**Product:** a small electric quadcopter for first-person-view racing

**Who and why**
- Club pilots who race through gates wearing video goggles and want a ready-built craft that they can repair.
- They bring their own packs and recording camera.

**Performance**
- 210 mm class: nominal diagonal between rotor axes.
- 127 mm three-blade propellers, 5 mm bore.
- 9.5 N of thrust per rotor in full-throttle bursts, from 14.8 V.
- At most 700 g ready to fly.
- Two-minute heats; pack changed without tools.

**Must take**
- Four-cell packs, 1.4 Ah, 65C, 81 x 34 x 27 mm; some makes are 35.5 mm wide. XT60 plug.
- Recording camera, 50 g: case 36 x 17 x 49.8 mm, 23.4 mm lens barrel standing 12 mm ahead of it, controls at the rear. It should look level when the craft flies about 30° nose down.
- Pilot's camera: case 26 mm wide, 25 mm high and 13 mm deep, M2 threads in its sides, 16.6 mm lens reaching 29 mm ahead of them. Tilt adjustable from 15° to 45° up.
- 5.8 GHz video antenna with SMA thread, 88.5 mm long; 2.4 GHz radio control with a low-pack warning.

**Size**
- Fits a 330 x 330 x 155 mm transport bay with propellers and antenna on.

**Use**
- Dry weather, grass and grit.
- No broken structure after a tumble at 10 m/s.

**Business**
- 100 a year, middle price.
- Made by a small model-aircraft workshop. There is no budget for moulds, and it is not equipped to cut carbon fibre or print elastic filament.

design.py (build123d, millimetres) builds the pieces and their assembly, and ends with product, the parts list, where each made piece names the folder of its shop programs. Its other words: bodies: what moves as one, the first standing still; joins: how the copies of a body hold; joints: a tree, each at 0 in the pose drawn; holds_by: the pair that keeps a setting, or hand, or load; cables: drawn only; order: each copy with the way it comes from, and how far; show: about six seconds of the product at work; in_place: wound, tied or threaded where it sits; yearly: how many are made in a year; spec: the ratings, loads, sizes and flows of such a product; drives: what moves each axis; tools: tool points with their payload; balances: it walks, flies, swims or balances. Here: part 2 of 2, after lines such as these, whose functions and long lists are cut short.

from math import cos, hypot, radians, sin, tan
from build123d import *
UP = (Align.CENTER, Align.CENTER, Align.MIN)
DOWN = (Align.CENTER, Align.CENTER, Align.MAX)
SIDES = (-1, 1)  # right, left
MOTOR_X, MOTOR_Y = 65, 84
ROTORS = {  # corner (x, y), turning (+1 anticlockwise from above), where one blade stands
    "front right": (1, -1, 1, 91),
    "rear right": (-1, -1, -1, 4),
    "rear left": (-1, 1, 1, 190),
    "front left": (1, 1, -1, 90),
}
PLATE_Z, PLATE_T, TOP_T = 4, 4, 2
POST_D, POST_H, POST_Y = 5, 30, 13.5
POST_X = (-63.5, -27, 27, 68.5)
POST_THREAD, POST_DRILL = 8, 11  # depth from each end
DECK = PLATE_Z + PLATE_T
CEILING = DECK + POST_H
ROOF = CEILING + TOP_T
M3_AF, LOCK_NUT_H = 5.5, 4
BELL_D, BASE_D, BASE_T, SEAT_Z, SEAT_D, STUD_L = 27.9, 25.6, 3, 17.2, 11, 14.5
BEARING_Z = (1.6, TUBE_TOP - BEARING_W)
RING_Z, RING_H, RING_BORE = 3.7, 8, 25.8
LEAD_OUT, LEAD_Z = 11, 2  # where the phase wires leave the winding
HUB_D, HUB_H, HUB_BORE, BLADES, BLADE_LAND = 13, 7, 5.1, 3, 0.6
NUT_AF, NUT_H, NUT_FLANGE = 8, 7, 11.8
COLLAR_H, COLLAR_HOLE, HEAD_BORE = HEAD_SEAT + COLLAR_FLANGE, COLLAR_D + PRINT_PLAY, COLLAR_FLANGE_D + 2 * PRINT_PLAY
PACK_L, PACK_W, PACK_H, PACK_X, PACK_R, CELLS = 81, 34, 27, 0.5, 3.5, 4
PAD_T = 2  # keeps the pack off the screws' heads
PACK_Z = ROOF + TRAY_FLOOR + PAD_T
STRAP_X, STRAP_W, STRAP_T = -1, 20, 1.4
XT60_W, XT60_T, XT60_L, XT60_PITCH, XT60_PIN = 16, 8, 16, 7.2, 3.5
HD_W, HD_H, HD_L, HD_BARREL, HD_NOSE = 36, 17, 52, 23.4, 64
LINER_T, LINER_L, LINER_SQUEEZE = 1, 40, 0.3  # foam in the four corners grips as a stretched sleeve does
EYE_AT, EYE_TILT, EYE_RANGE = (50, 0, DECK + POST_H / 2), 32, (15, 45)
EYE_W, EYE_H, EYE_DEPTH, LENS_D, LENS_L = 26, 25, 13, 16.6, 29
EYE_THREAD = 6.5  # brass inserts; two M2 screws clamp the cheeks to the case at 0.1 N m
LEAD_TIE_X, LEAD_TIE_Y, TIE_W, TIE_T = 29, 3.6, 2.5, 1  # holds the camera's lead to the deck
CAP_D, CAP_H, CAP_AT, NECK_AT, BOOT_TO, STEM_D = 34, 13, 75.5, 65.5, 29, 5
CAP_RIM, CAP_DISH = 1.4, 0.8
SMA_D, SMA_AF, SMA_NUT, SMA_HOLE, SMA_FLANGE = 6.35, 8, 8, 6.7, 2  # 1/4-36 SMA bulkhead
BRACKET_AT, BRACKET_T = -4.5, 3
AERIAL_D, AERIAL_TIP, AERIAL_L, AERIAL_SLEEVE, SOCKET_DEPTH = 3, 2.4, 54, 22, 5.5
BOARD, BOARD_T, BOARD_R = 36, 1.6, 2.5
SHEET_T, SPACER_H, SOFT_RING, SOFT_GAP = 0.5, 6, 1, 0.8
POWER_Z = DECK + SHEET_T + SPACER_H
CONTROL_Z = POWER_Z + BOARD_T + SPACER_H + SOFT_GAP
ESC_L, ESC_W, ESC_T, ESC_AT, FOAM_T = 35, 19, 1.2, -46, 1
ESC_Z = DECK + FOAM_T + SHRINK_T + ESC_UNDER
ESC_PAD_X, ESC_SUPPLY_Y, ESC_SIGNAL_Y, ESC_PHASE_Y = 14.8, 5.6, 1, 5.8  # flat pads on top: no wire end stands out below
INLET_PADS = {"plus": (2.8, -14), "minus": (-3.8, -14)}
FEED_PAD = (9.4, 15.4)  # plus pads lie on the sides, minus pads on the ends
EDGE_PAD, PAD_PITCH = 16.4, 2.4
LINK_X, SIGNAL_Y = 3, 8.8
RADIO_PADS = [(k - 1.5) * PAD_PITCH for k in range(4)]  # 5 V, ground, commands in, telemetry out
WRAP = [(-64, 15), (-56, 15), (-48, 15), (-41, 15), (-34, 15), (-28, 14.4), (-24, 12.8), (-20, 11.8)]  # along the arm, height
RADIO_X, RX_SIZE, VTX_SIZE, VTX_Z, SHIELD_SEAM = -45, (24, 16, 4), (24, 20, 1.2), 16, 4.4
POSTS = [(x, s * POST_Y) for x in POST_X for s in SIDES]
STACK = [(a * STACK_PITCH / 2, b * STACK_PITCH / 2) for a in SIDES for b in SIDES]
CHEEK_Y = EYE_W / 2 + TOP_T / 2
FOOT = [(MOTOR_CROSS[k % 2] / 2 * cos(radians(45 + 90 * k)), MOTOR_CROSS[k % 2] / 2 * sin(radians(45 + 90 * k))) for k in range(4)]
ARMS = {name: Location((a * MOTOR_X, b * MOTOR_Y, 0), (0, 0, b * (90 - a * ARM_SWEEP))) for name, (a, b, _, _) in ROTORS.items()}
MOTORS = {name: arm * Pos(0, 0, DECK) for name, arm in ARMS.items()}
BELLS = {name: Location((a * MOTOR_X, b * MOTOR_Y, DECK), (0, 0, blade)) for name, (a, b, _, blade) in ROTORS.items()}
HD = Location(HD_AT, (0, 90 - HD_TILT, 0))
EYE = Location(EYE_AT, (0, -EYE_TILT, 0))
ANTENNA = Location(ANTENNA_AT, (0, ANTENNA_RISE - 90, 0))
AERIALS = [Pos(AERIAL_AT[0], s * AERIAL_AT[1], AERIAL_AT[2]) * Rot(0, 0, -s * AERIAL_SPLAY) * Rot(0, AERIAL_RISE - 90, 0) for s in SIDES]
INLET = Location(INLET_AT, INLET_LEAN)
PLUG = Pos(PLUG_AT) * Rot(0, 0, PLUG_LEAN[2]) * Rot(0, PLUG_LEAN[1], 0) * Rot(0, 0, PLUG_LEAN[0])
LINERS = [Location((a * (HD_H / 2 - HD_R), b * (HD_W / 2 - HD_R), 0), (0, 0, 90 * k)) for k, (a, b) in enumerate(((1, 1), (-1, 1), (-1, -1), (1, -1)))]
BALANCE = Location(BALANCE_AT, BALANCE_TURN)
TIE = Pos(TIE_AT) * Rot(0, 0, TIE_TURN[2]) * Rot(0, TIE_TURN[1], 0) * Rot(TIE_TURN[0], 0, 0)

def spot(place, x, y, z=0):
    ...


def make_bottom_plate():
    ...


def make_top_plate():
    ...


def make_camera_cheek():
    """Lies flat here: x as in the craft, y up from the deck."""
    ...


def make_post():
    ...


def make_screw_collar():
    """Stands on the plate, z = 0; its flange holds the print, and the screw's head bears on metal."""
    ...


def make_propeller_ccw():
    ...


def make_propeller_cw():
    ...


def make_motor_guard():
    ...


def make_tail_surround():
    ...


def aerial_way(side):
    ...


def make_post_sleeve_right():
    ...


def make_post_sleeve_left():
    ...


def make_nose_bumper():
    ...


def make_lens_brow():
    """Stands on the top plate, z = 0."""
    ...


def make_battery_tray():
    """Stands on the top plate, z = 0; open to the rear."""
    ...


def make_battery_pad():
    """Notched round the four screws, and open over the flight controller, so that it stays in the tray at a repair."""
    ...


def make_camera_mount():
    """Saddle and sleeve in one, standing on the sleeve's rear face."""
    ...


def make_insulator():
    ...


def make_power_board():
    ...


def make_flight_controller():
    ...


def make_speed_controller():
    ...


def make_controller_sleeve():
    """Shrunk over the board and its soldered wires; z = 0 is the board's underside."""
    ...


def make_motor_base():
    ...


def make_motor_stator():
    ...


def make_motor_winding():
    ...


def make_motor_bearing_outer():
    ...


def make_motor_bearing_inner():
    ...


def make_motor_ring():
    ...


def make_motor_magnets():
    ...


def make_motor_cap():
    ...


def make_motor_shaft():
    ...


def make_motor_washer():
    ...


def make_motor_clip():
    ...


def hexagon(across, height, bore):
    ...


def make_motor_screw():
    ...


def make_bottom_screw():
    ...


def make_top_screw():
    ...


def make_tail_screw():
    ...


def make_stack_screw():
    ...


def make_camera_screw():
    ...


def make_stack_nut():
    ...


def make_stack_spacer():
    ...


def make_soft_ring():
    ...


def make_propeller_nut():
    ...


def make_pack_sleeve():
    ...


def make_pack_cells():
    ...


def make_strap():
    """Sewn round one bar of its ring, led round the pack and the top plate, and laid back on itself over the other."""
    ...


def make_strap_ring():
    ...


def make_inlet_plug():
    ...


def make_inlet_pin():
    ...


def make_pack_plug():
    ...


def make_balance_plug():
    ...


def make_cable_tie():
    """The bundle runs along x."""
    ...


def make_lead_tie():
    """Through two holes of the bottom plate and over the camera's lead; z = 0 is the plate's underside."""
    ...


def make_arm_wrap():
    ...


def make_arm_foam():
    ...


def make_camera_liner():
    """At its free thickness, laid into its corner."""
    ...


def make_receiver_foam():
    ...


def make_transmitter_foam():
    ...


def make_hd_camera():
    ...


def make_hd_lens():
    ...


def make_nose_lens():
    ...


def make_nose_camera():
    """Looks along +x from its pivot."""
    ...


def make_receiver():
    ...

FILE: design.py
def make_transmitter_board():
    length, width, thick = VTX_SIZE
    with BuildPart() as board:
        Box(length, width, thick, align=UP)
        with Locations((2.5 - length / 2, 0, thick)):
            Box(4, 4, 4, align=UP)  # the pigtail's socket
        with Locations((2.5 - length / 2, -6.5, thick), (2.5 - length / 2, 6.5, thick)):
            Cylinder(2.2, 4.5, align=UP)  # coil and capacitor
    return board.part


def make_transmitter_shield():
    with BuildPart() as shield:
        with Locations((3, 0, VTX_SIZE[2])):
            Box(17, VTX_SIZE[1], 7.5, align=UP)
        fillet(shield.edges().filter_by_position(Axis.Z, VTX_SIZE[2] + 1, 20), 2.5)
        with BuildSketch(Plane.YZ.offset(SHIELD_SEAM)):  # seam between its two cans
            Rectangle(2 * VTX_SIZE[1], 2 * VTX_SIZE[1])
            with Locations((0, VTX_SIZE[2] + 7.1)):
                RectangleRounded(VTX_SIZE[1] - 0.8, VTX_SIZE[1], 2.1, align=(Align.CENTER, Align.MAX), mode=Mode.SUBTRACT)
        extrude(amount=0.3, both=True, mode=Mode.SUBTRACT)
    return shield.part


def make_antenna_socket():
    seat = BRACKET_AT - BRACKET_T
    with BuildPart() as socket:
        with Locations((0, 0, seat - SMA_FLANGE)):
            add(hexagon(SMA_AF, SMA_FLANGE, 3))
            Cylinder(SMA_D / 2, 7 - seat, align=UP)
            Cylinder(2, 5, align=DOWN)
    return socket.part


def make_socket_nut():
    return hexagon(SMA_AF, 2, SMA_D)


def make_antenna_plug():
    with BuildPart() as plug:
        add(hexagon(SMA_AF, SMA_NUT, SMA_D))
        with Locations((0, 0, 5)):
            Cylinder(SMA_D / 2, SMA_NUT - 5, align=UP)
    return plug.part


def make_antenna_boot():
    with BuildPart() as boot:
        with BuildSketch(Plane.XZ):
            Polygon((STEM_D / 2, SMA_NUT), (4.2, SMA_NUT), (4.2, BOOT_TO - 11), (3.1, BOOT_TO - 6), (3.1, BOOT_TO), (STEM_D / 2, BOOT_TO), align=None)
        revolve(axis=Axis.Z)
    return boot.part


def make_antenna_stem():
    with BuildPart() as stem:
        with Locations((0, 0, SMA_NUT)):
            Cylinder(STEM_D / 2, CAP_AT + 7 - SMA_NUT, align=UP)
        with Locations((0, 0, CAP_AT + 7)):
            Cylinder(CAP_D / 2 - 4, 1, align=UP)  # the printed element
    return stem.part


def make_antenna_cap():
    with BuildPart() as cap:
        with BuildSketch(Plane.XZ) as section:
            r, top = CAP_D / 2, CAP_AT + CAP_H
            dish = CAP_AT + CAP_DISH  # the lid is sunk inside the cup's rim
            Polygon((STEM_D / 2, NECK_AT), (3.2, NECK_AT), (3.6, CAP_AT - 3), (7, dish), (r - CAP_RIM, dish), (r - CAP_RIM, CAP_AT), (r, CAP_AT), (r, top), (0, top), (0, top - 1),
                    (r - 1, top - 1), (r - 1, dish + 1), (STEM_D / 2, dish + 1), align=None)
            fillet(section.vertices().group_by(Axis.X)[-1], 1.2)
            fillet(section.vertices().filter_by(lambda v: 3.5 < v.X < 7.5), 4)
        revolve(axis=Axis.Z)
    return cap.part


def make_aerial_sleeve():
    with BuildPart() as sleeve:
        with Locations((0, 0, -SOCKET_DEPTH)):
            Cylinder(AERIAL_D / 2, SOCKET_DEPTH + AERIAL_SLEEVE, align=UP)
        Cylinder(AERIAL_TIP / 2, AERIAL_SLEEVE, align=UP, mode=Mode.SUBTRACT)
    return sleeve.part


def make_aerial_tip():
    with BuildPart() as tip:
        Cylinder(AERIAL_TIP / 2, AERIAL_L, align=UP)
    return tip.part


# ---------------------------------------------------------------- wiring

RED, BLACK, WHITE, YELLOW, GREY = "#c8402e rubber", "black rubber", "white rubber", "yellow rubber", "grey rubber"
PACK_WIRE, INLET_WIRE, FEED_WIRE, PHASE_WIRE, THIN_WIRE = 4.8, 4, 2.4, 1.8, 1.1
POWER_TOP, CONTROL_TOP, ESC_TOP = POWER_Z + BOARD_T, CONTROL_Z + BOARD_T, ESC_Z + ESC_T


def wire(d, finish, points, start=None, end=None, first_on="frame"):
    """A wire through points; between its ends it heads from the point before to the point after."""
    points = [Vector(p) for p in points]
    ways = [start or points[1] - points[0], *((b - a).normalized() + (c - b).normalized() for a, b, c in zip(points, points[1:], points[2:])), end or points[-1] - points[-2]]
    return {"d": d, "finish": finish, "through": [[first_on if k == 0 else "frame", [round(v, 2) for v in p], [round(v, 3) for v in Vector(w).normalized()]] for k, (p, w) in enumerate(zip(points, ways))]}


def heading(place, x, y=0, z=0):
    return spot(place, x, y, z) - place.position


def bow(u, v, radius, *angles):
    return [(u + radius * cos(radians(a)), v + radius * sin(radians(a))) for a in angles]


def twisted_pair(starts, middle, ends, start, end):
    """A white and a black wire, laid round each other along the middle of their way."""
    path = Spline(*middle)
    count = round(path.length / 3)
    across = lambda t: (path % t).cross(Vector(0, 0, 1)).normalized()
    first, last = (1 if (pads[0] - pads[1]).dot(Vector(way).cross(Vector(0, 0, 1))) > 0 else -1 for pads, way in ((starts, start), (ends, end)))
    twist = 360 * round(count / 4) - 180 * (first != last)
    lay = [(path @ (i / count), across(i / count).rotate(Axis((0, 0, 0), path % (i / count)), twist * i / count) * first * 0.6) for i in range(count + 1)]
    return [wire(THIN_WIRE, finish, [starts[k], *(p + off * s for p, off in lay), ends[k]], start, end) for k, (finish, s) in enumerate(((WHITE, 1), (BLACK, -1)))]


def arm_wires(name):
    a, b, _, _ = ROTORS[name]
    arm, inner = ARMS[name], a * b  # inner: the arm's side that looks toward the craft's waist
    pad_u, inward = ESC_AT - ESC_PAD_X, heading(arm, -1)
    on = lambda x, y, z: Vector(a * x, b * y, z)
    wires = [wire(PHASE_WIRE, BLACK, [*(spot(arm, ESC_AT + u, k * ESC_PHASE_Y, ESC_TOP + PHASE_WIRE / 2) for u in (ESC_PAD_X, ESC_L / 2)), spot(arm, -22, k * 3.8, DECK + LEAD_Z + 0.5),
                                      spot(arm, -LEAD_OUT, k * 2, DECK + LEAD_Z)], -inward, -inward) for k in (-1, 0, 1)]
    z, pad_z = ESC_TOP + FEED_WIRE / 2, POWER_TOP + FEED_WIRE / 2
    for finish, side in ((RED, 1), (BLACK, -1)):
        way = [spot(arm, pad_u, side * ESC_SUPPLY_Y, z), spot(arm, WRAP[0][0], side * ESC_SUPPLY_Y, z)]
        if finish == RED:
            way += [on(24.4, 24.2, 10), on(16, 24.4, 12.2), on(10.6, 20.4, 16.4)] if side == inner else [on(37, 20.6, 10.2), on(30, 20.4, 9.4), on(22, 23, 9.8), on(15, 23.8, 12.8), on(10.6, 20.2, 16.4)]
            wires.append(wire(FEED_WIRE, finish, [*way, on(*FEED_PAD, pad_z)], inward, (-a * 0.1, -b, 0)))
        else:
            way += [on(25, 21.5, 13), on(21.4, 15, 16.4)] if side == inner else [on(37, 20.6, 12.2), on(30.6, 20.4, 12.8), on(24.4, 19, 14.6), on(20.4, 14, 16.8)]
            wires.append(wire(FEED_WIRE, finish, [*way, on(*FEED_PAD[::-1], pad_z)], inward, (-a, -b * 0.75, 0)))
    starts = [spot(arm, pad_u - 1, s * ESC_SIGNAL_Y, ESC_TOP + THIN_WIRE / 2) for s in SIDES]
    ends = [on(EDGE_PAD, SIGNAL_Y + s * PAD_PITCH / 2, CONTROL_TOP + THIN_WIRE / 2) for s in SIDES]
    middle = [spot(arm, WRAP[0][0] - 1, 0, 12.4), on(30, 21.6, 17.4), on(23.6, 18.2, 22.6), on(20.4, 12.6, 25.1)]
    return wires + twisted_pair(starts, middle, ends, inward, (-a, -b * 0.6, 0))


def pack_wires():
    rear, into = PACK_X - PACK_L / 2, heading(PLUG, 0, 0, 1)
    wires = [
        wire(PACK_WIRE, RED, [(rear, -11, 66), (-52, -13, 68.6), (-61, -15.6, 75), spot(TIE, 0, 2.45, 0.9), (-80, -21.6, 81.2), (-91, -26, 78.8), (-100, -29.5, 71.4), (-108.2, -32, 59.8), (-115, -34.5, 44.5), spot(PLUG, XT60_PITCH / 2, 0)], (-1, 0, 0), into),
        wire(PACK_WIRE, BLACK, [(rear, -5.5, 64), (-53, -8.2, 65.6), (-62.5, -11.4, 71.6), spot(TIE, 0, -2.45, 0.9), (-81.5, -18, 76.6), (-92.5, -22, 73.6), (-101.6, -25, 66.5), (-110.6, -27.4, 55.5), (-118.4, -29, 43), spot(PLUG, -XT60_PITCH / 2, 0)], (-1, 0, 0), into)]
    for k, finish in zip(range(-2, 3), (WHITE, WHITE, BLACK, WHITE, RED)):  # balance lead: the pack's ends and the three links between its cells
        y = 1.25 * k
        wires.append(wire(1.2, finish, [(rear, -9 + y, 49), (-46, -8 + y, 53), (-46.5, -1 + y, 63), (-51, -4 + y, 70.6), (-60, -9 + y, 76), spot(TIE, 0, -y, abs(k) * 0.2 - 3.2), spot(BALANCE, 3.75, 2.5 * k)], (-1, 0, 0.3), heading(BALANCE, -1)))
    return wires


def body_wires():
    thin, low, high = THIN_WIRE, POWER_TOP + THIN_WIRE / 2, CONTROL_TOP + THIN_WIRE / 2
    slack = [(35.4, 22.9), *bow(LEAD_TIE_X + 1.6, 19.7, 3.7, 90, 135, 180, 225, 270), *bow(LEAD_TIE_X + 2.6, 12.3, 3.7, 90, 45, 0, -45, -90), *bow(LEAD_TIE_X - 1.2, 13.2, 4.6, -90, -130), *bow(18.8, low - 4.6, 4.6, 50, 90)]  # a loop for the camera's tilt
    link = bow(EDGE_PAD + 2, (low + high) / 2, (high - low) / 2, -90, -45, 0, 45, 90)
    wires = [wire(INLET_WIRE, finish, [spot(INLET, s * XT60_PITCH / 2, 0), (pad[0] - 1.4, -26, ROOF + 5), (pad[0], -26.2, 30), (*pad, POWER_TOP + INLET_WIRE / 2)], heading(INLET, 0, 0, -1), (0, 1, 0))
             for s, finish, pad in ((1, RED, INLET_PADS["plus"]), (-1, BLACK, INLET_PADS["minus"]))]
    for k, finish in zip((-1, 0, 1), (RED, BLACK, YELLOW)):
        s = k * PAD_PITCH
        wires += [
            wire(thin, finish, [(LINK_X + s, EDGE_PAD, low), *((LINK_X + s, y, z) for y, z in link), (LINK_X + s, EDGE_PAD, high)], (0, 1, 0), (0, -1, 0)),
            wire(thin, finish, [spot(EYE, -EYE_DEPTH / 2 - 2, s, 6), *((x, s, z) for x, z in slack), (EDGE_PAD, s, low)], heading(EYE, -1), (-1, 0, 0), "nose camera"),
            wire(thin, finish, [(-EDGE_PAD, s, low), (RADIO_X + VTX_SIZE[0] / 2, s, VTX_Z + VTX_SIZE[2] / 2)], (-1, 0, 0), (-1, 0, 0))]
    x = LINK_X - 2 * PAD_PITCH  # the fourth link wire: the pack's current
    wires.append(wire(thin, WHITE, [(x, EDGE_PAD, low), *((x, y, z) for y, z in link), (x, EDGE_PAD, high)], (0, 1, 0), (0, -1, 0)))
    for y, finish in zip(RADIO_PADS, (RED, BLACK, WHITE, YELLOW)):
        wires.append(wire(thin, finish, [(-EDGE_PAD, y, high), (-19, y, high), (-24, y, 20.4), (-27, y, 13.5), (RADIO_X + RX_SIZE[0] / 2, y, DECK + 3)], (-1, 0, 0), (-1, 0, 0)))
    wires.append(wire(1.8, "#b87333 rubber", [(RADIO_X - VTX_SIZE[0] / 2 + 0.5, 0, VTX_Z + 3.2), spot(ANTENNA, 0, 0, BRACKET_AT - BRACKET_T - 7)], (-1, 0, 0), heading(ANTENNA, 0, 0, 1)))
    for s, aerial in zip(SIDES, AERIALS):
        foot = spot(aerial, 0, 0, -SOCKET_DEPTH)
        wires.append(wire(thin, GREY, [(RADIO_X - RX_SIZE[0] / 2, s * 5, DECK + 3), (-63, s * 5, 16), foot + aerial_way(s) * 9, foot], (-1, 0, 0), -aerial_way(s)))
    return wires


# ---------------------------------------------------------------- product

def copies(piece, numbers):
    return [f"{piece}-{n}" for n in (range(1, numbers + 1) if isinstance(numbers, int) else numbers)]


def thread(male, d, pitch, start, end):
    return {"male": male, "d": d, "pitch": pitch, "from": list(start), "to": list(end)}


def made(folder, material, finish, **more):
    return {"folder": folder, "material": material, "finish": finish, **more}


def bought(name, material, finish, grams, **more):
    return {"bought": name, "material": material, "finish": finish, "grams": grams, **more}


CARBON = "carbon fibre"
PRINTED = "TPU"
GREEN, LIME, DARK = "#2cb31c plastic", "#7fd02c plastic", "#232426 plastic"
MOTOR = "racing outrunner motor RS2205, 2300 KV, 16.8 V 27 A"
PACK = "lithium polymer flight pack 4S 14.8 V 1400 mAh 65C, with XT60 and balance plugs"
STRAP = "hook-and-loop battery strap 20 x 250 with ring"
INLET_PLUG = "XT60 plug, male, 60 A"
HD_CAMERA = "HD recording camera 36 x 17, with its own cell"
NOSE_CAMERA = "FPV board camera 26 mm, 5 V 0.5 W"
TRANSMITTER = "video transmitter module 5.8 GHz 200 mW, 7 to 24 V, 2 W"
VIDEO_ANTENNA = "circularly polarised antenna 5.8 GHz with SMA plug"
AERIAL = "receiver aerial 2.4 GHz in its tube"
FOAM = "double-sided foam tape"
CABLE_TIE = "cable tie 2.5 x 100, nylon, 80 N"
NUT_THREAD = [thread(False, 5, 0.8, (0, 0, 0), (0, 0, NUT_H))]
SPINNING = ("Motor cap", "Motor ring", "Motor magnets", "Motor shaft", "Motor washer", "Motor clip")
STANDING = ("Motor base", "Motor stator", "Motor winding")
ROTOR_TOPS = [("Propeller CCW-1", "Bright propeller nut-1"), ("Propeller CW-1", "Black propeller nut-1"), ("Propeller CCW-2", "Bright propeller nut-2"), ("Propeller CW-2", "Black propeller nut-2")]
ABOVE, BELOW = [0, 0, 1], [0, 0, -1]
KV, PACK_VOLTS, TORQUE_PER_AMP, STEADY_AMPS, PEAK_AMPS = 2300, 14.8, 0.00415, 15, 27


def put(names, way=ABOVE, travel=40):
    return {"put": names, "from": [round(v, 4) for v in way], "travel": travel}


def motor_parts(n):
    return [f"{piece}-{n}" for piece in STANDING + SPINNING] + copies("Motor bearing outer", (2 * n - 1, 2 * n)) + copies("Motor bearing inner", (2 * n - 1, 2 * n))


def spin(turns):
    return {f"{name} rotor": 360 * turns[k] for k, name in enumerate(ROTORS)}


product = {
    "name": "RD 210 FPV racing quadcopter",
    "yearly": 100,
    "pieces": {
        "Bottom plate": made("bottom_plate", CARBON, DARK),
        "Top plate": made("top_plate", CARBON, "#3a3a3b plastic"),
        "Camera cheek": made("camera_cheek", CARBON, DARK),
        "Post": made("post", "aluminium 6061-T6", "black anodised", threads=[thread(False, 3, 0.5, (0, 0, 0), (0, 0, POST_THREAD)), thread(False, 3, 0.5, (0, 0, POST_H), (0, 0, POST_H - POST_THREAD))]),
        "Screw collar": made("screw_collar", "aluminium 6061-T6", "black anodised"),
        "Propeller CCW": bought("three-blade propeller 5 x 4, anticlockwise, bore 5", "PC", LIME, 4),
        "Propeller CW": bought("three-blade propeller 5 x 4, clockwise, bore 5", "PC", LIME, 4),
        "Motor guard": made("motor_guard", PRINTED, GREEN),
        "Tail surround": made("tail_surround", PRINTED, GREEN),
        "Post sleeve right": made("post_sleeve_right", PRINTED, GREEN),
        "Post sleeve left": made("post_sleeve_left", PRINTED, GREEN),
        "Nose bumper": made("nose_bumper", PRINTED, GREEN),
        "Lens brow": made("lens_brow", PRINTED, GREEN),
        "Battery tray": made("battery_tray", PRINTED, GREEN),
        "Camera mount": made("camera_mount", "PETG", GREEN),
        "Battery pad": made("battery_pad", "rubber", "black rubber"),
        "Insulator": made("insulator", "PET", "black plastic"),
        "Power board": made("power_board", "FR4", "black plastic"),
        "Flight controller": made("flight_controller", "FR4", "black plastic"),
        "Speed controller": made("speed_controller", "FR4", "black plastic"),
        "Motor base": bought(MOTOR, "aluminium 7075", "#b3261e paint", 3.6, threads=[thread(False, 3, 0.5, (x, y, 0), (x, y, BASE_T)) for x, y in FOOT]),
        "Motor stator": bought(MOTOR, "silicon steel", "steel", 6.6),
        "Motor winding": bought(MOTOR, "copper", "copper", 5),
        "Motor bearing outer": bought(MOTOR, "bearing steel", "steel", 0.6),
        "Motor bearing inner": bought(MOTOR, "bearing steel", "steel", 0.2),
        "Motor cap": bought(MOTOR, "aluminium 7075", "black anodised", 3.5, threads=[thread(True, 5, 0.8, (0, 0, SEAT_Z + STUD_L), (0, 0, SEAT_Z + 5.5))]),
        "Motor ring": bought(MOTOR, "steel", "#1c1c1e paint", 4.2),
        "Motor magnets": bought(MOTOR, "neodymium N52", "nickel", 3.6),
        "Motor shaft": bought(MOTOR, "steel", "steel", 1.3),
        "Motor washer": bought(MOTOR, "bronze", "brass", 0.03),
        "Motor clip": bought(MOTOR, "spring steel", "blackened steel", 0.07),
        "Bright propeller nut": bought("flanged nylon-insert lock nut M5, DIN 6926, zinc plated", "steel", "zinc steel", 1.8, threads=NUT_THREAD),
        "Black propeller nut": bought("flanged nylon-insert lock nut M5, DIN 6926, black", "steel", "blackened steel", 1.8, threads=NUT_THREAD),
        "Motor screw": {"bought": "ISO7380 M3x8", "finish": "blackened steel"},
        "Bottom screw": {"bought": "ISO7380 M3x10", "finish": "blackened steel"},
        "Top screw": {"bought": "ISO7380 M3x8", "finish": "blackened steel"},
        "Tail screw": {"bought": "ISO4762 M3x8", "finish": "blackened steel"},
        "Stack screw": {"bought": "ISO7380 M3x25", "finish": "blackened steel"},
        "Camera screw": {"bought": "ISO4762 M2x8", "finish": "blackened steel"},
        "Stack nut": bought("nylon-insert lock nut M3, DIN 985, black", "steel", "blackened steel", 0.45, threads=[thread(False, 3, 0.5, (0, 0, 0), (0, 0, LOCK_NUT_H))]),
        "Stack spacer": bought("hexagon spacer M3 x 6, threaded through, nylon", "PA6", "black plastic", 0.14, threads=[thread(False, 3, 0.5, (0, 0, 0), (0, 0, SPACER_H))]),
        "Soft ring": {"bought": "ORING 3x1"},
        "Controller sleeve": bought("PVC heat-shrink tubing, 29 mm flat, cut to 36", "PVC", "black plastic", 0.6, flexible=True),
        "Arm foam": bought(FOAM + " 1 mm", "foam", "black rubber", 0.15),
        "Camera liner": bought("self-adhesive soft polyurethane foam strip 5 x 1, cut to 40", "foam", "black rubber", 0.05),
        "Receiver foam": bought(FOAM + " 1 mm", "foam", "black rubber", 0.1),
        "Transmitter foam": bought(FOAM + " 3 mm", "foam", "black rubber", 0.2),
        "Arm wrap": bought("PVC insulating tape 19 mm, wound on", "PVC", "#1b1b1c plastic", 1.6, flexible=True),
        "Receiver": bought("radio receiver module 2.4 GHz with telemetry, 5 V 0.5 W, sleeved", "FR4", "black plastic", 3),
        "Aerial sleeve": bought(AERIAL, "PA6", "black plastic", 0.3),
        "Aerial tip": bought(AERIAL, "PA6", "#b9b7b2 plastic", 0.2),
        "Transmitter board": bought(TRANSMITTER, "FR4", "black plastic", 3),
        "Transmitter shield": bought(TRANSMITTER, "nickel silver", "nickel", 4),
        "Antenna socket": bought("SMA bulkhead socket on a pigtail", "brass", "gold", 2.4, threads=[thread(True, SMA_D, 0.706, (0, 0, 5), (0, 0, BRACKET_AT - 1))]),
        "Socket nut": bought("SMA panel nut 1/4-36", "brass", "gold", 0.4, threads=[thread(False, SMA_D, 0.706, (0, 0, 0), (0, 0, 2))]),
        "Antenna plug": bought(VIDEO_ANTENNA, "brass", "gold", 2.5, threads=[thread(False, SMA_D, 0.706, (0, 0, 0), (0, 0, 5))]),
        "Antenna boot": bought(VIDEO_ANTENNA, "PVC", "black rubber", 0.7),
        "Antenna stem": bought(VIDEO_ANTENNA, "copper", "#d8402f plastic", 4.3),
        "Antenna cap": bought(VIDEO_ANTENNA, "ABS", "#62b81c plastic", 4.5),
        "Nose camera": bought(NOSE_CAMERA, "ABS", "black plastic", 11, threads=[thread(False, 2, 0.4, (0, s * EYE_W / 2, 0), (0, s * (EYE_W / 2 - EYE_THREAD), 0)) for s in SIDES]),
        "Nose lens": bought(NOSE_CAMERA, "glass", "#20242c plastic", 1),
        "HD camera": bought(HD_CAMERA, "ABS", "black plastic", 48),
        "HD lens": bought(HD_CAMERA, "glass", "#20242c plastic", 2),
        "Pack sleeve": bought(PACK, "PVC", "#0f9a32 plastic", 14),
        "Pack cells": bought(PACK, "aluminium laminate", "aluminium", 140),
        "Pack plug": bought(PACK, "PA6", "#f2b21e plastic", 3.6),
        "Balance plug": bought(PACK, "PA6", "white plastic", 0.4),
        "Cable tie": bought(CABLE_TIE, "PA6", "black plastic", 0.2, flexible=True),
        "Lead tie": bought(CABLE_TIE, "PA6", "black plastic", 0.1, flexible=True),
        "Strap": bought(STRAP, "fabric", "#12cc12 plastic", 4),
        "Strap ring": bought(STRAP, "acetal (POM)", "black plastic", 1),
        "Inlet plug": bought(INLET_PLUG, "PA6", "#1248a0 plastic", 1.6),
        "Inlet pin": bought(INLET_PLUG, "brass", "gold", 1),
    },
    "bodies": {
        "frame": ["Bottom plate-1"],
        **{f"{name} rotor": [*(f"{piece}-{n}" for piece in SPINNING), *copies("Motor bearing inner", (2 * n - 1, 2 * n)), *ROTOR_TOPS[n - 1]] for n, name in enumerate(ROTORS, 1)},
        "nose camera": ["Nose camera-1", "Nose lens-1", *copies("Camera screw", 2)],
    },
    "joins": [
        *([f"Arm foam-{n}", other, "glue"] for n in range(1, 5) for other in ("Bottom plate-1", f"Controller sleeve-{n}")),
        *([f"Controller sleeve-{n}", f"Speed controller-{n}", "press"] for n in range(1, 5)),  # a shrink fit
        *([wrap, "Bottom plate-1", "glue"] for wrap in copies("Arm wrap", 4)),
        ["Receiver foam-1", "Bottom plate-1", "glue"], ["Receiver-1", "Receiver foam-1", "glue"],
        ["Transmitter foam-1", "Receiver-1", "glue"], ["Transmitter board-1", "Transmitter foam-1", "glue"],
        *([sleeve, "Tail surround-1", "glue"] for sleeve in copies("Aerial sleeve", 2)),  # a drop of glue keeps them in
        *([f"Aerial tip-{n}", f"Aerial sleeve-{n}", "glue"] for n in (1, 2)),  # the sleeve is shrunk on
        ["Battery pad-1", "Battery tray-1", "glue"],
        ["Nose lens-1", "Nose camera-1", "glue"], ["HD lens-1", "HD camera-1", "glue"],  # each lens comes screwed and locked in its camera
        ["HD camera-1", "Camera mount-1", "snap"], *([liner, "Camera mount-1", "glue"] for liner in copies("Camera liner", 4)),
        ["Strap-1", "Top plate-1", "tie"], ["Strap-1", "Camera mount-1", "tie"], ["Lead tie-1", "Bottom plate-1", "tie"],
    ],
    "joints": [
        *({"name": f"{name} rotor", "type": "hinge", "on": "frame", "moves": f"{name} rotor", "at": [a * MOTOR_X, b * MOTOR_Y, DECK + SEAT_Z], "axis": [0, 0, way]} for name, (a, b, way, _) in ROTORS.items()),
        {"name": "camera tilt", "type": "hinge", "on": "frame", "moves": "nose camera", "at": list(EYE_AT), "axis": [0, -1, 0], "range": [v - EYE_TILT for v in EYE_RANGE], "holds_by": ["Camera screw-1", "Camera cheek-1"]},
    ],
    "drives": [{"joint": f"{name} rotor", "by": [f"Motor stator-{n}", f"Motor magnets-{n}"], "rated": round(TORQUE_PER_AMP * STEADY_AMPS, 3), "peak": round(TORQUE_PER_AMP * PEAK_AMPS, 3), "speed": round(KV * PACK_VOLTS * 6), "brake": False}
               for n, name in enumerate(ROTORS, 1)],
    "tools": [{"on": "Camera mount-1", "at": [round(v, 1) for v in spot(HD, 0, 0, HD_L / 2)], "payload_kg": 0.05}],
    "balances": True,
    #   600 uF of 35 V polymer capacitors and an 18 V suppressor on the power board keep it under 20 V at plug-in and when the throttle is cut.
    #   Each motor, 27 A: its speed controller, fed by a red and a black 18 AWG wire; three 20 AWG phase wires; throttle by a twisted pair from the flight controller, which also brings back the speed controller's temperature.
    # 9 V, 0.1 A: a regulator on each speed controller; feeds its gate driver.
    # 5 V, 1.5 A: step-down converter on the power board; feeds the flight controller, through it the receiver, and the nose camera.
    #   A diode in the flight controller's feed keeps USB power off the converter and the pack rail.
    # 9 V, 1.5 A: second converter on the power board; feeds the video transmitter. The video signal crosses the power board from nose to tail.
    # 3.3 V, 0.2 A: regulator on the flight controller; feeds the processor and the inertial sensor. A third link wire senses the pack's voltage, behind 1 kilohm.
    #   The receiver's fourth wire carries that voltage back to the pilot's radio, which warns of a low pack.
    #   A fourth link wire brings the pack's current from a shunt on the power board; the flight controller throttles back to 60 A after a burst.
    # The converters limit their own current. The recording camera runs on its own cell and has no lead.
    # Such a craft has no brake, encoder, fuse or stop button: the radio disarms it, and the XT60 isolates it.
    "cables": [*pack_wires(), *body_wires(), *(w for name in ROTORS for w in arm_wires(name))],
    "order": [
        {"put": ["Bottom plate-1"]},
        put(copies("Post", 8)),
        put(copies("Bottom screw", 8), BELOW, 15),
        put(copies("Motor guard", 4), BELOW, 15),
        *(put(motor_parts(n)) for n in range(1, 5)),
        put(copies("Screw collar", 16), BELOW, 15),
        put(copies("Motor screw", 16), BELOW, 15),
        put(copies("Stack screw", 4), BELOW, 30),
        put(["Insulator-1"]),
        put(copies("Stack spacer", 4)),
        put(["Power board-1"]),
        put(copies("Arm foam", 4)),
        *(step for n, arm in enumerate(ARMS.values(), 1) for step in (
            {"group": f"controller {n}", "steps": [{"put": [f"Speed controller-{n}"]}, put([f"Controller sleeve-{n}"], heading(arm, 1), 40)]},
            put([f"@controller {n}"]))),
        {"put": copies("Arm wrap", 4), "in_place": "wound"},
        put(copies("Stack spacer", range(5, 9))),
        put(copies("Soft ring", 4)),
        put(["Flight controller-1"]),
        put(copies("Stack nut", 4)),
        put(["Receiver foam-1"]),
        put(["Receiver-1"]),
        put(["Transmitter foam-1"]),
        put(["Transmitter board-1", "Transmitter shield-1"]),
        {"group": "tail", "steps": [
            {"put": ["Tail surround-1"]},
            {"put": ["Antenna socket-1"], "path": [list(heading(ANTENNA, 0, 0, -15)), [20, 0, 0]]},
            put(["Socket nut-1"], heading(ANTENNA, 0, 0, 1), 15)]},
        put(["@tail"]),
        put(["Nose bumper-1"]),
        {"group": "eye", "steps": [
            {"put": ["Nose camera-1", "Nose lens-1"]},
            put(["Camera cheek-1"], [0, -1, 0], 10),
            put(["Camera cheek-2"], [0, 1, 0], 10),
            put(["Camera screw-1"], [0, -1, 0], 10),
            put(["Camera screw-2"], [0, 1, 0], 10)]},
        put(["@eye"]),
        {"put": ["Lead tie-1"], "in_place": "tied"},
        put(["Post sleeve right-1", "Post sleeve left-1"]),
        {"put": ["Top plate-1"], "path": [[0, 0, 2.2], [-10, 0, 10], [0, 0, 30]]},
        put(copies("Tail screw", 2)),
        {"put": ["Lens brow-1"], "from": [-1, 0, 1], "travel": 30},
        put(["Battery tray-1"]),
        put(["Battery pad-1"]),
        put(copies("Screw collar", range(17, 23))),
        put(copies("Top screw", 6)),
        put(["Antenna plug-1", "Antenna boot-1", "Antenna stem-1", "Antenna cap-1"], heading(ANTENNA, 0, 0, 1), 15),
        *(put([f"Aerial sleeve-{n}", f"Aerial tip-{n}"], heading(aerial, 0, 0, 1), 15) for n, aerial in enumerate(AERIALS, 1)),
        put(["Pack sleeve-1", "Pack cells-1", "Pack plug-1", "Balance plug-1"]),
        {"put": ["Cable tie-1"], "in_place": "tied"},
        {"group": "mount", "steps": [
            {"put": ["Camera mount-1"]},
            put(copies("Camera liner", 4), heading(HD, 0, 0, -1), 60),
            put(["HD camera-1", "HD lens-1"], heading(HD, 0, 0, -1), 70)]},
        put(["@mount"]),
        put(["Strap ring-1"], [0, -1, 0], 20),
        {"put": ["Strap-1"], "in_place": "wound"},
        put(["Inlet plug-1", *copies("Inlet pin", 2)], [0, -1, 0], 20),
        put([propeller for propeller, _ in ROTOR_TOPS], ABOVE, 20),
        put([nut for _, nut in ROTOR_TOPS], ABOVE, 15),
    ],
    "show": [
        {"move": {"camera tilt": EYE_RANGE[0] - EYE_TILT}, "seconds": 0.6},
        {"move": {"camera tilt": EYE_RANGE[1] - EYE_TILT}, "seconds": 0.6},
        {"move": {**spin((1, 1, 1, 1)), "camera tilt": 0}, "seconds": 1.2},
        {"move": spin((5, 5, 5, 5)), "seconds": 1.6, "steady": True},
        {"move": spin((8, 10, 10, 8)), "seconds": 1.2, "steady": True},
        {"move": spin((13, 13, 15, 11)), "seconds": 1.2, "steady": True},  # yaw
    ],
    "spec": {
        "grams": 645,
        "volts": PACK_VOLTS,
        "loads": [{"on": base, "newtons": 9.5, "way": ABOVE} for base in copies("Motor base", 4)],
    },
}

if __name__ == "__main__":
    FLIP = Rot(180, 0, 0)
    post, cheek, guard, wrap, esc, foam = make_post(), make_camera_cheek(), make_motor_guard(), make_arm_wrap(), make_speed_controller(), make_arm_foam()
    base, stator, winding, outer, inner = make_motor_base(), make_motor_stator(), make_motor_winding(), make_motor_bearing_outer(), make_motor_bearing_inner()
    cap, steel_ring, magnets, shaft, washer, clip = make_motor_cap(), make_motor_ring(), make_motor_magnets(), make_motor_shaft(), make_motor_washer(), make_motor_clip()
    ccw, cw, nut = make_propeller_ccw(), make_propeller_cw(), make_propeller_nut()
    motor_screw, bottom_screw, top_screw, tail_screw, stack_screw, camera_screw = make_motor_screw(), make_bottom_screw(), make_top_screw(), make_tail_screw(), make_stack_screw(), make_camera_screw()
    spacer, soft_ring, stack_nut, pin = make_stack_spacer(), make_soft_ring(), make_stack_nut(), make_inlet_pin()
    aerial_sleeve, aerial_tip, collar, shrink, liner = make_aerial_sleeve(), make_aerial_tip(), make_screw_collar(), make_controller_sleeve(), make_camera_liner()
    seats = [*(arm * Pos(x, y, PLATE_Z) * FLIP for arm in ARMS.values() for x, y in FOOT), *(Pos(x, y, ROOF) for x, y in POSTS[2:])]
    anticlockwise, clockwise = ([BELLS[name] for name, rotor in ROTORS.items() if rotor[2] == way] for way in (1, -1))
    assembly = Compound(children=[
        Pos(0, 0, PLATE_Z) * make_bottom_plate(),  # Bottom plate-1
        Pos(0, 0, CEILING) * make_top_plate(),  # Top plate-1
        *[Pos(x, y, DECK) * post for x, y in POSTS],  # Post
        *[Location((0, s * CHEEK_Y + TOP_T / 2, DECK), (90, 0, 0)) * cheek for s in SIDES],  # Camera cheek
        *[Pos(x, y, PLATE_Z) * FLIP * bottom_screw for x, y in POSTS],  # Bottom screw
        *[Pos(x, y, ROOF) * tail_screw for x, y in POSTS[:2]],  # Tail screw
        *[Pos(x, y, ROOF + COLLAR_H) * top_screw for x, y in POSTS[2:]],  # Top screw

        *[arm * guard for arm in ARMS.values()],  # Motor guard
        *[arm * Pos(x, y, PLATE_Z - COLLAR_H) * FLIP * motor_screw for arm in ARMS.values() for x, y in FOOT],  # Motor screw
        *[seat * collar for seat in seats],  # Screw collar
        *[motor * base for motor in MOTORS.values()],  # Motor base
        *[motor * stator for motor in MOTORS.values()],  # Motor stator
        *[motor * winding for motor in MOTORS.values()],  # Motor winding
        *[motor * Pos(0, 0, z) * outer for motor in MOTORS.values() for z in BEARING_Z],  # Motor bearing outer
        *[bell * Pos(0, 0, z) * inner for bell in BELLS.values() for z in BEARING_Z],  # Motor bearing inner
        *[bell * cap for bell in BELLS.values()],  # Motor cap
        *[bell * Pos(0, 0, RING_Z) * steel_ring for bell in BELLS.values()],  # Motor ring
        *[bell * magnets for bell in BELLS.values()],  # Motor magnets
        *[bell * shaft for bell in BELLS.values()],  # Motor shaft
        *[bell * Pos(0, 0, BEARING_Z[0] - 0.4) * washer for bell in BELLS.values()],  # Motor washer
        *[bell * Pos(0, 0, BEARING_Z[0] - 1.02) * clip for bell in BELLS.values()],  # Motor clip
        *[bell * Pos(0, 0, SEAT_Z) * ccw for bell in anticlockwise],  # Propeller CCW
        *[bell * Pos(0, 0, SEAT_Z) * cw for bell in clockwise],  # Propeller CW
        *[bell * Pos(0, 0, SEAT_Z + HUB_H) * nut for bell in anticlockwise],  # Bright propeller nut
        *[bell * Pos(0, 0, SEAT_Z + HUB_H) * nut for bell in clockwise],  # Black propeller nut
        *[arm * Pos(ESC_AT, 0, DECK) * foam for arm in ARMS.values()],  # Arm foam
        *[arm * Pos(ESC_AT, 0, ESC_Z) * shrink for arm in ARMS.values()],  # Controller sleeve
        *[arm * Pos(ESC_AT, 0, ESC_Z) * esc for arm in ARMS.values()],  # Speed controller
        *[arm * wrap for arm in ARMS.values()],  # Arm wrap
        *[Pos(x, y, PLATE_Z) * FLIP * stack_screw for x, y in STACK],  # Stack screw
        Pos(0, 0, DECK) * make_insulator(),  # Insulator-1
        *[Pos(x, y, z) * spacer for z in (POWER_Z - SPACER_H, POWER_Z + BOARD_T) for x, y in STACK],  # Stack spacer
        Pos(0, 0, POWER_Z) * make_power_board(),  # Power board-1
        *[Pos(x, y, CONTROL_Z - SOFT_GAP / 2) * soft_ring for x, y in STACK],  # Soft ring
        Pos(0, 0, CONTROL_Z) * make_flight_controller(),  # Flight controller-1
        *[Pos(x, y, CONTROL_Z + BOARD_T) * stack_nut for x, y in STACK],  # Stack nut
        Pos(RADIO_X, 0, DECK) * make_receiver_foam(),  # Receiver foam-1
        Pos(RADIO_X, 0, DECK + 1) * make_receiver(),  # Receiver-1
        Pos(RADIO_X, 0, DECK + 1 + RX_SIZE[2]) * make_transmitter_foam(),  # Transmitter foam-1
        Pos(RADIO_X, 0, VTX_Z) * make_transmitter_board(),  # Transmitter board-1
        Pos(RADIO_X, 0, VTX_Z) * make_transmitter_shield(),  # Transmitter shield-1
        Pos(0, 0, 0) * make_tail_surround(),  # Tail surround-1
        ANTENNA * make_antenna_socket(),  # Antenna socket-1
        ANTENNA * Pos(0, 0, BRACKET_AT) * make_socket_nut(),  # Socket nut-1
        ANTENNA * make_antenna_plug(),  # Antenna plug-1
        ANTENNA * make_antenna_boot(),  # Antenna boot-1
        ANTENNA * make_antenna_stem(),  # Antenna stem-1
        ANTENNA * make_antenna_cap(),  # Antenna cap-1
        *[aerial * aerial_sleeve for aerial in AERIALS],  # Aerial sleeve
        *[aerial * aerial_tip for aerial in AERIALS],  # Aerial tip
        Pos(POST_X[2], -POST_Y, DECK) * make_post_sleeve_right(),  # Post sleeve right-1
        Pos(POST_X[2], POST_Y, DECK) * make_post_sleeve_left(),  # Post sleeve left-1
        Pos(0, 0, 0) * make_nose_bumper(),  # Nose bumper-1
        Pos(0, 0, ROOF) * make_lens_brow(),  # Lens brow-1
        EYE * make_nose_camera(),  # Nose camera-1
        EYE * Location((LENS_L - 2.4, 0, 0), (0, 90, 0)) * make_nose_lens(),  # Nose lens-1
        *[EYE * Location((0, s * (EYE_W / 2 + TOP_T), 0), (-s * 90, 0, 0)) * camera_screw for s in SIDES],  # Camera screw
        Pos(0, 0, ROOF) * make_battery_tray(),  # Battery tray-1
        Pos(0, 0, PACK_Z - PAD_T) * make_battery_pad(),  # Battery pad-1
        Pos(PACK_X, 0, PACK_Z) * make_pack_sleeve(),  # Pack sleeve-1
        Pos(PACK_X + 1, 0, PACK_Z + PACK_H / 2) * make_pack_cells(),  # Pack cells-1
        PLUG * make_pack_plug(),  # Pack plug-1
        BALANCE * make_balance_plug(),  # Balance plug-1
        TIE * make_cable_tie(),  # Cable tie-1
        Pos(LEAD_TIE_X, 0, PLATE_Z) * make_lead_tie(),  # Lead tie-1
        HD * make_camera_mount(),  # Camera mount-1
        *[HD * corner * Pos(0, 0, HD_L - LINER_L) * liner for corner in LINERS],  # Camera liner
        HD * make_hd_camera(),  # HD camera-1
        HD * Pos(0, 0, HD_NOSE) * make_hd_lens(),  # HD lens-1
        Pos(STRAP_X, 0, 0) * make_strap(),  # Strap-1
        Pos(STRAP_X, 0, 0) * make_strap_ring(),  # Strap ring-1
        INLET * make_inlet_plug(),  # Inlet plug-1
        *[INLET * Pos(s * XT60_PITCH / 2, 0, 0) * pin for s in SIDES],  # Inlet pin
    ])
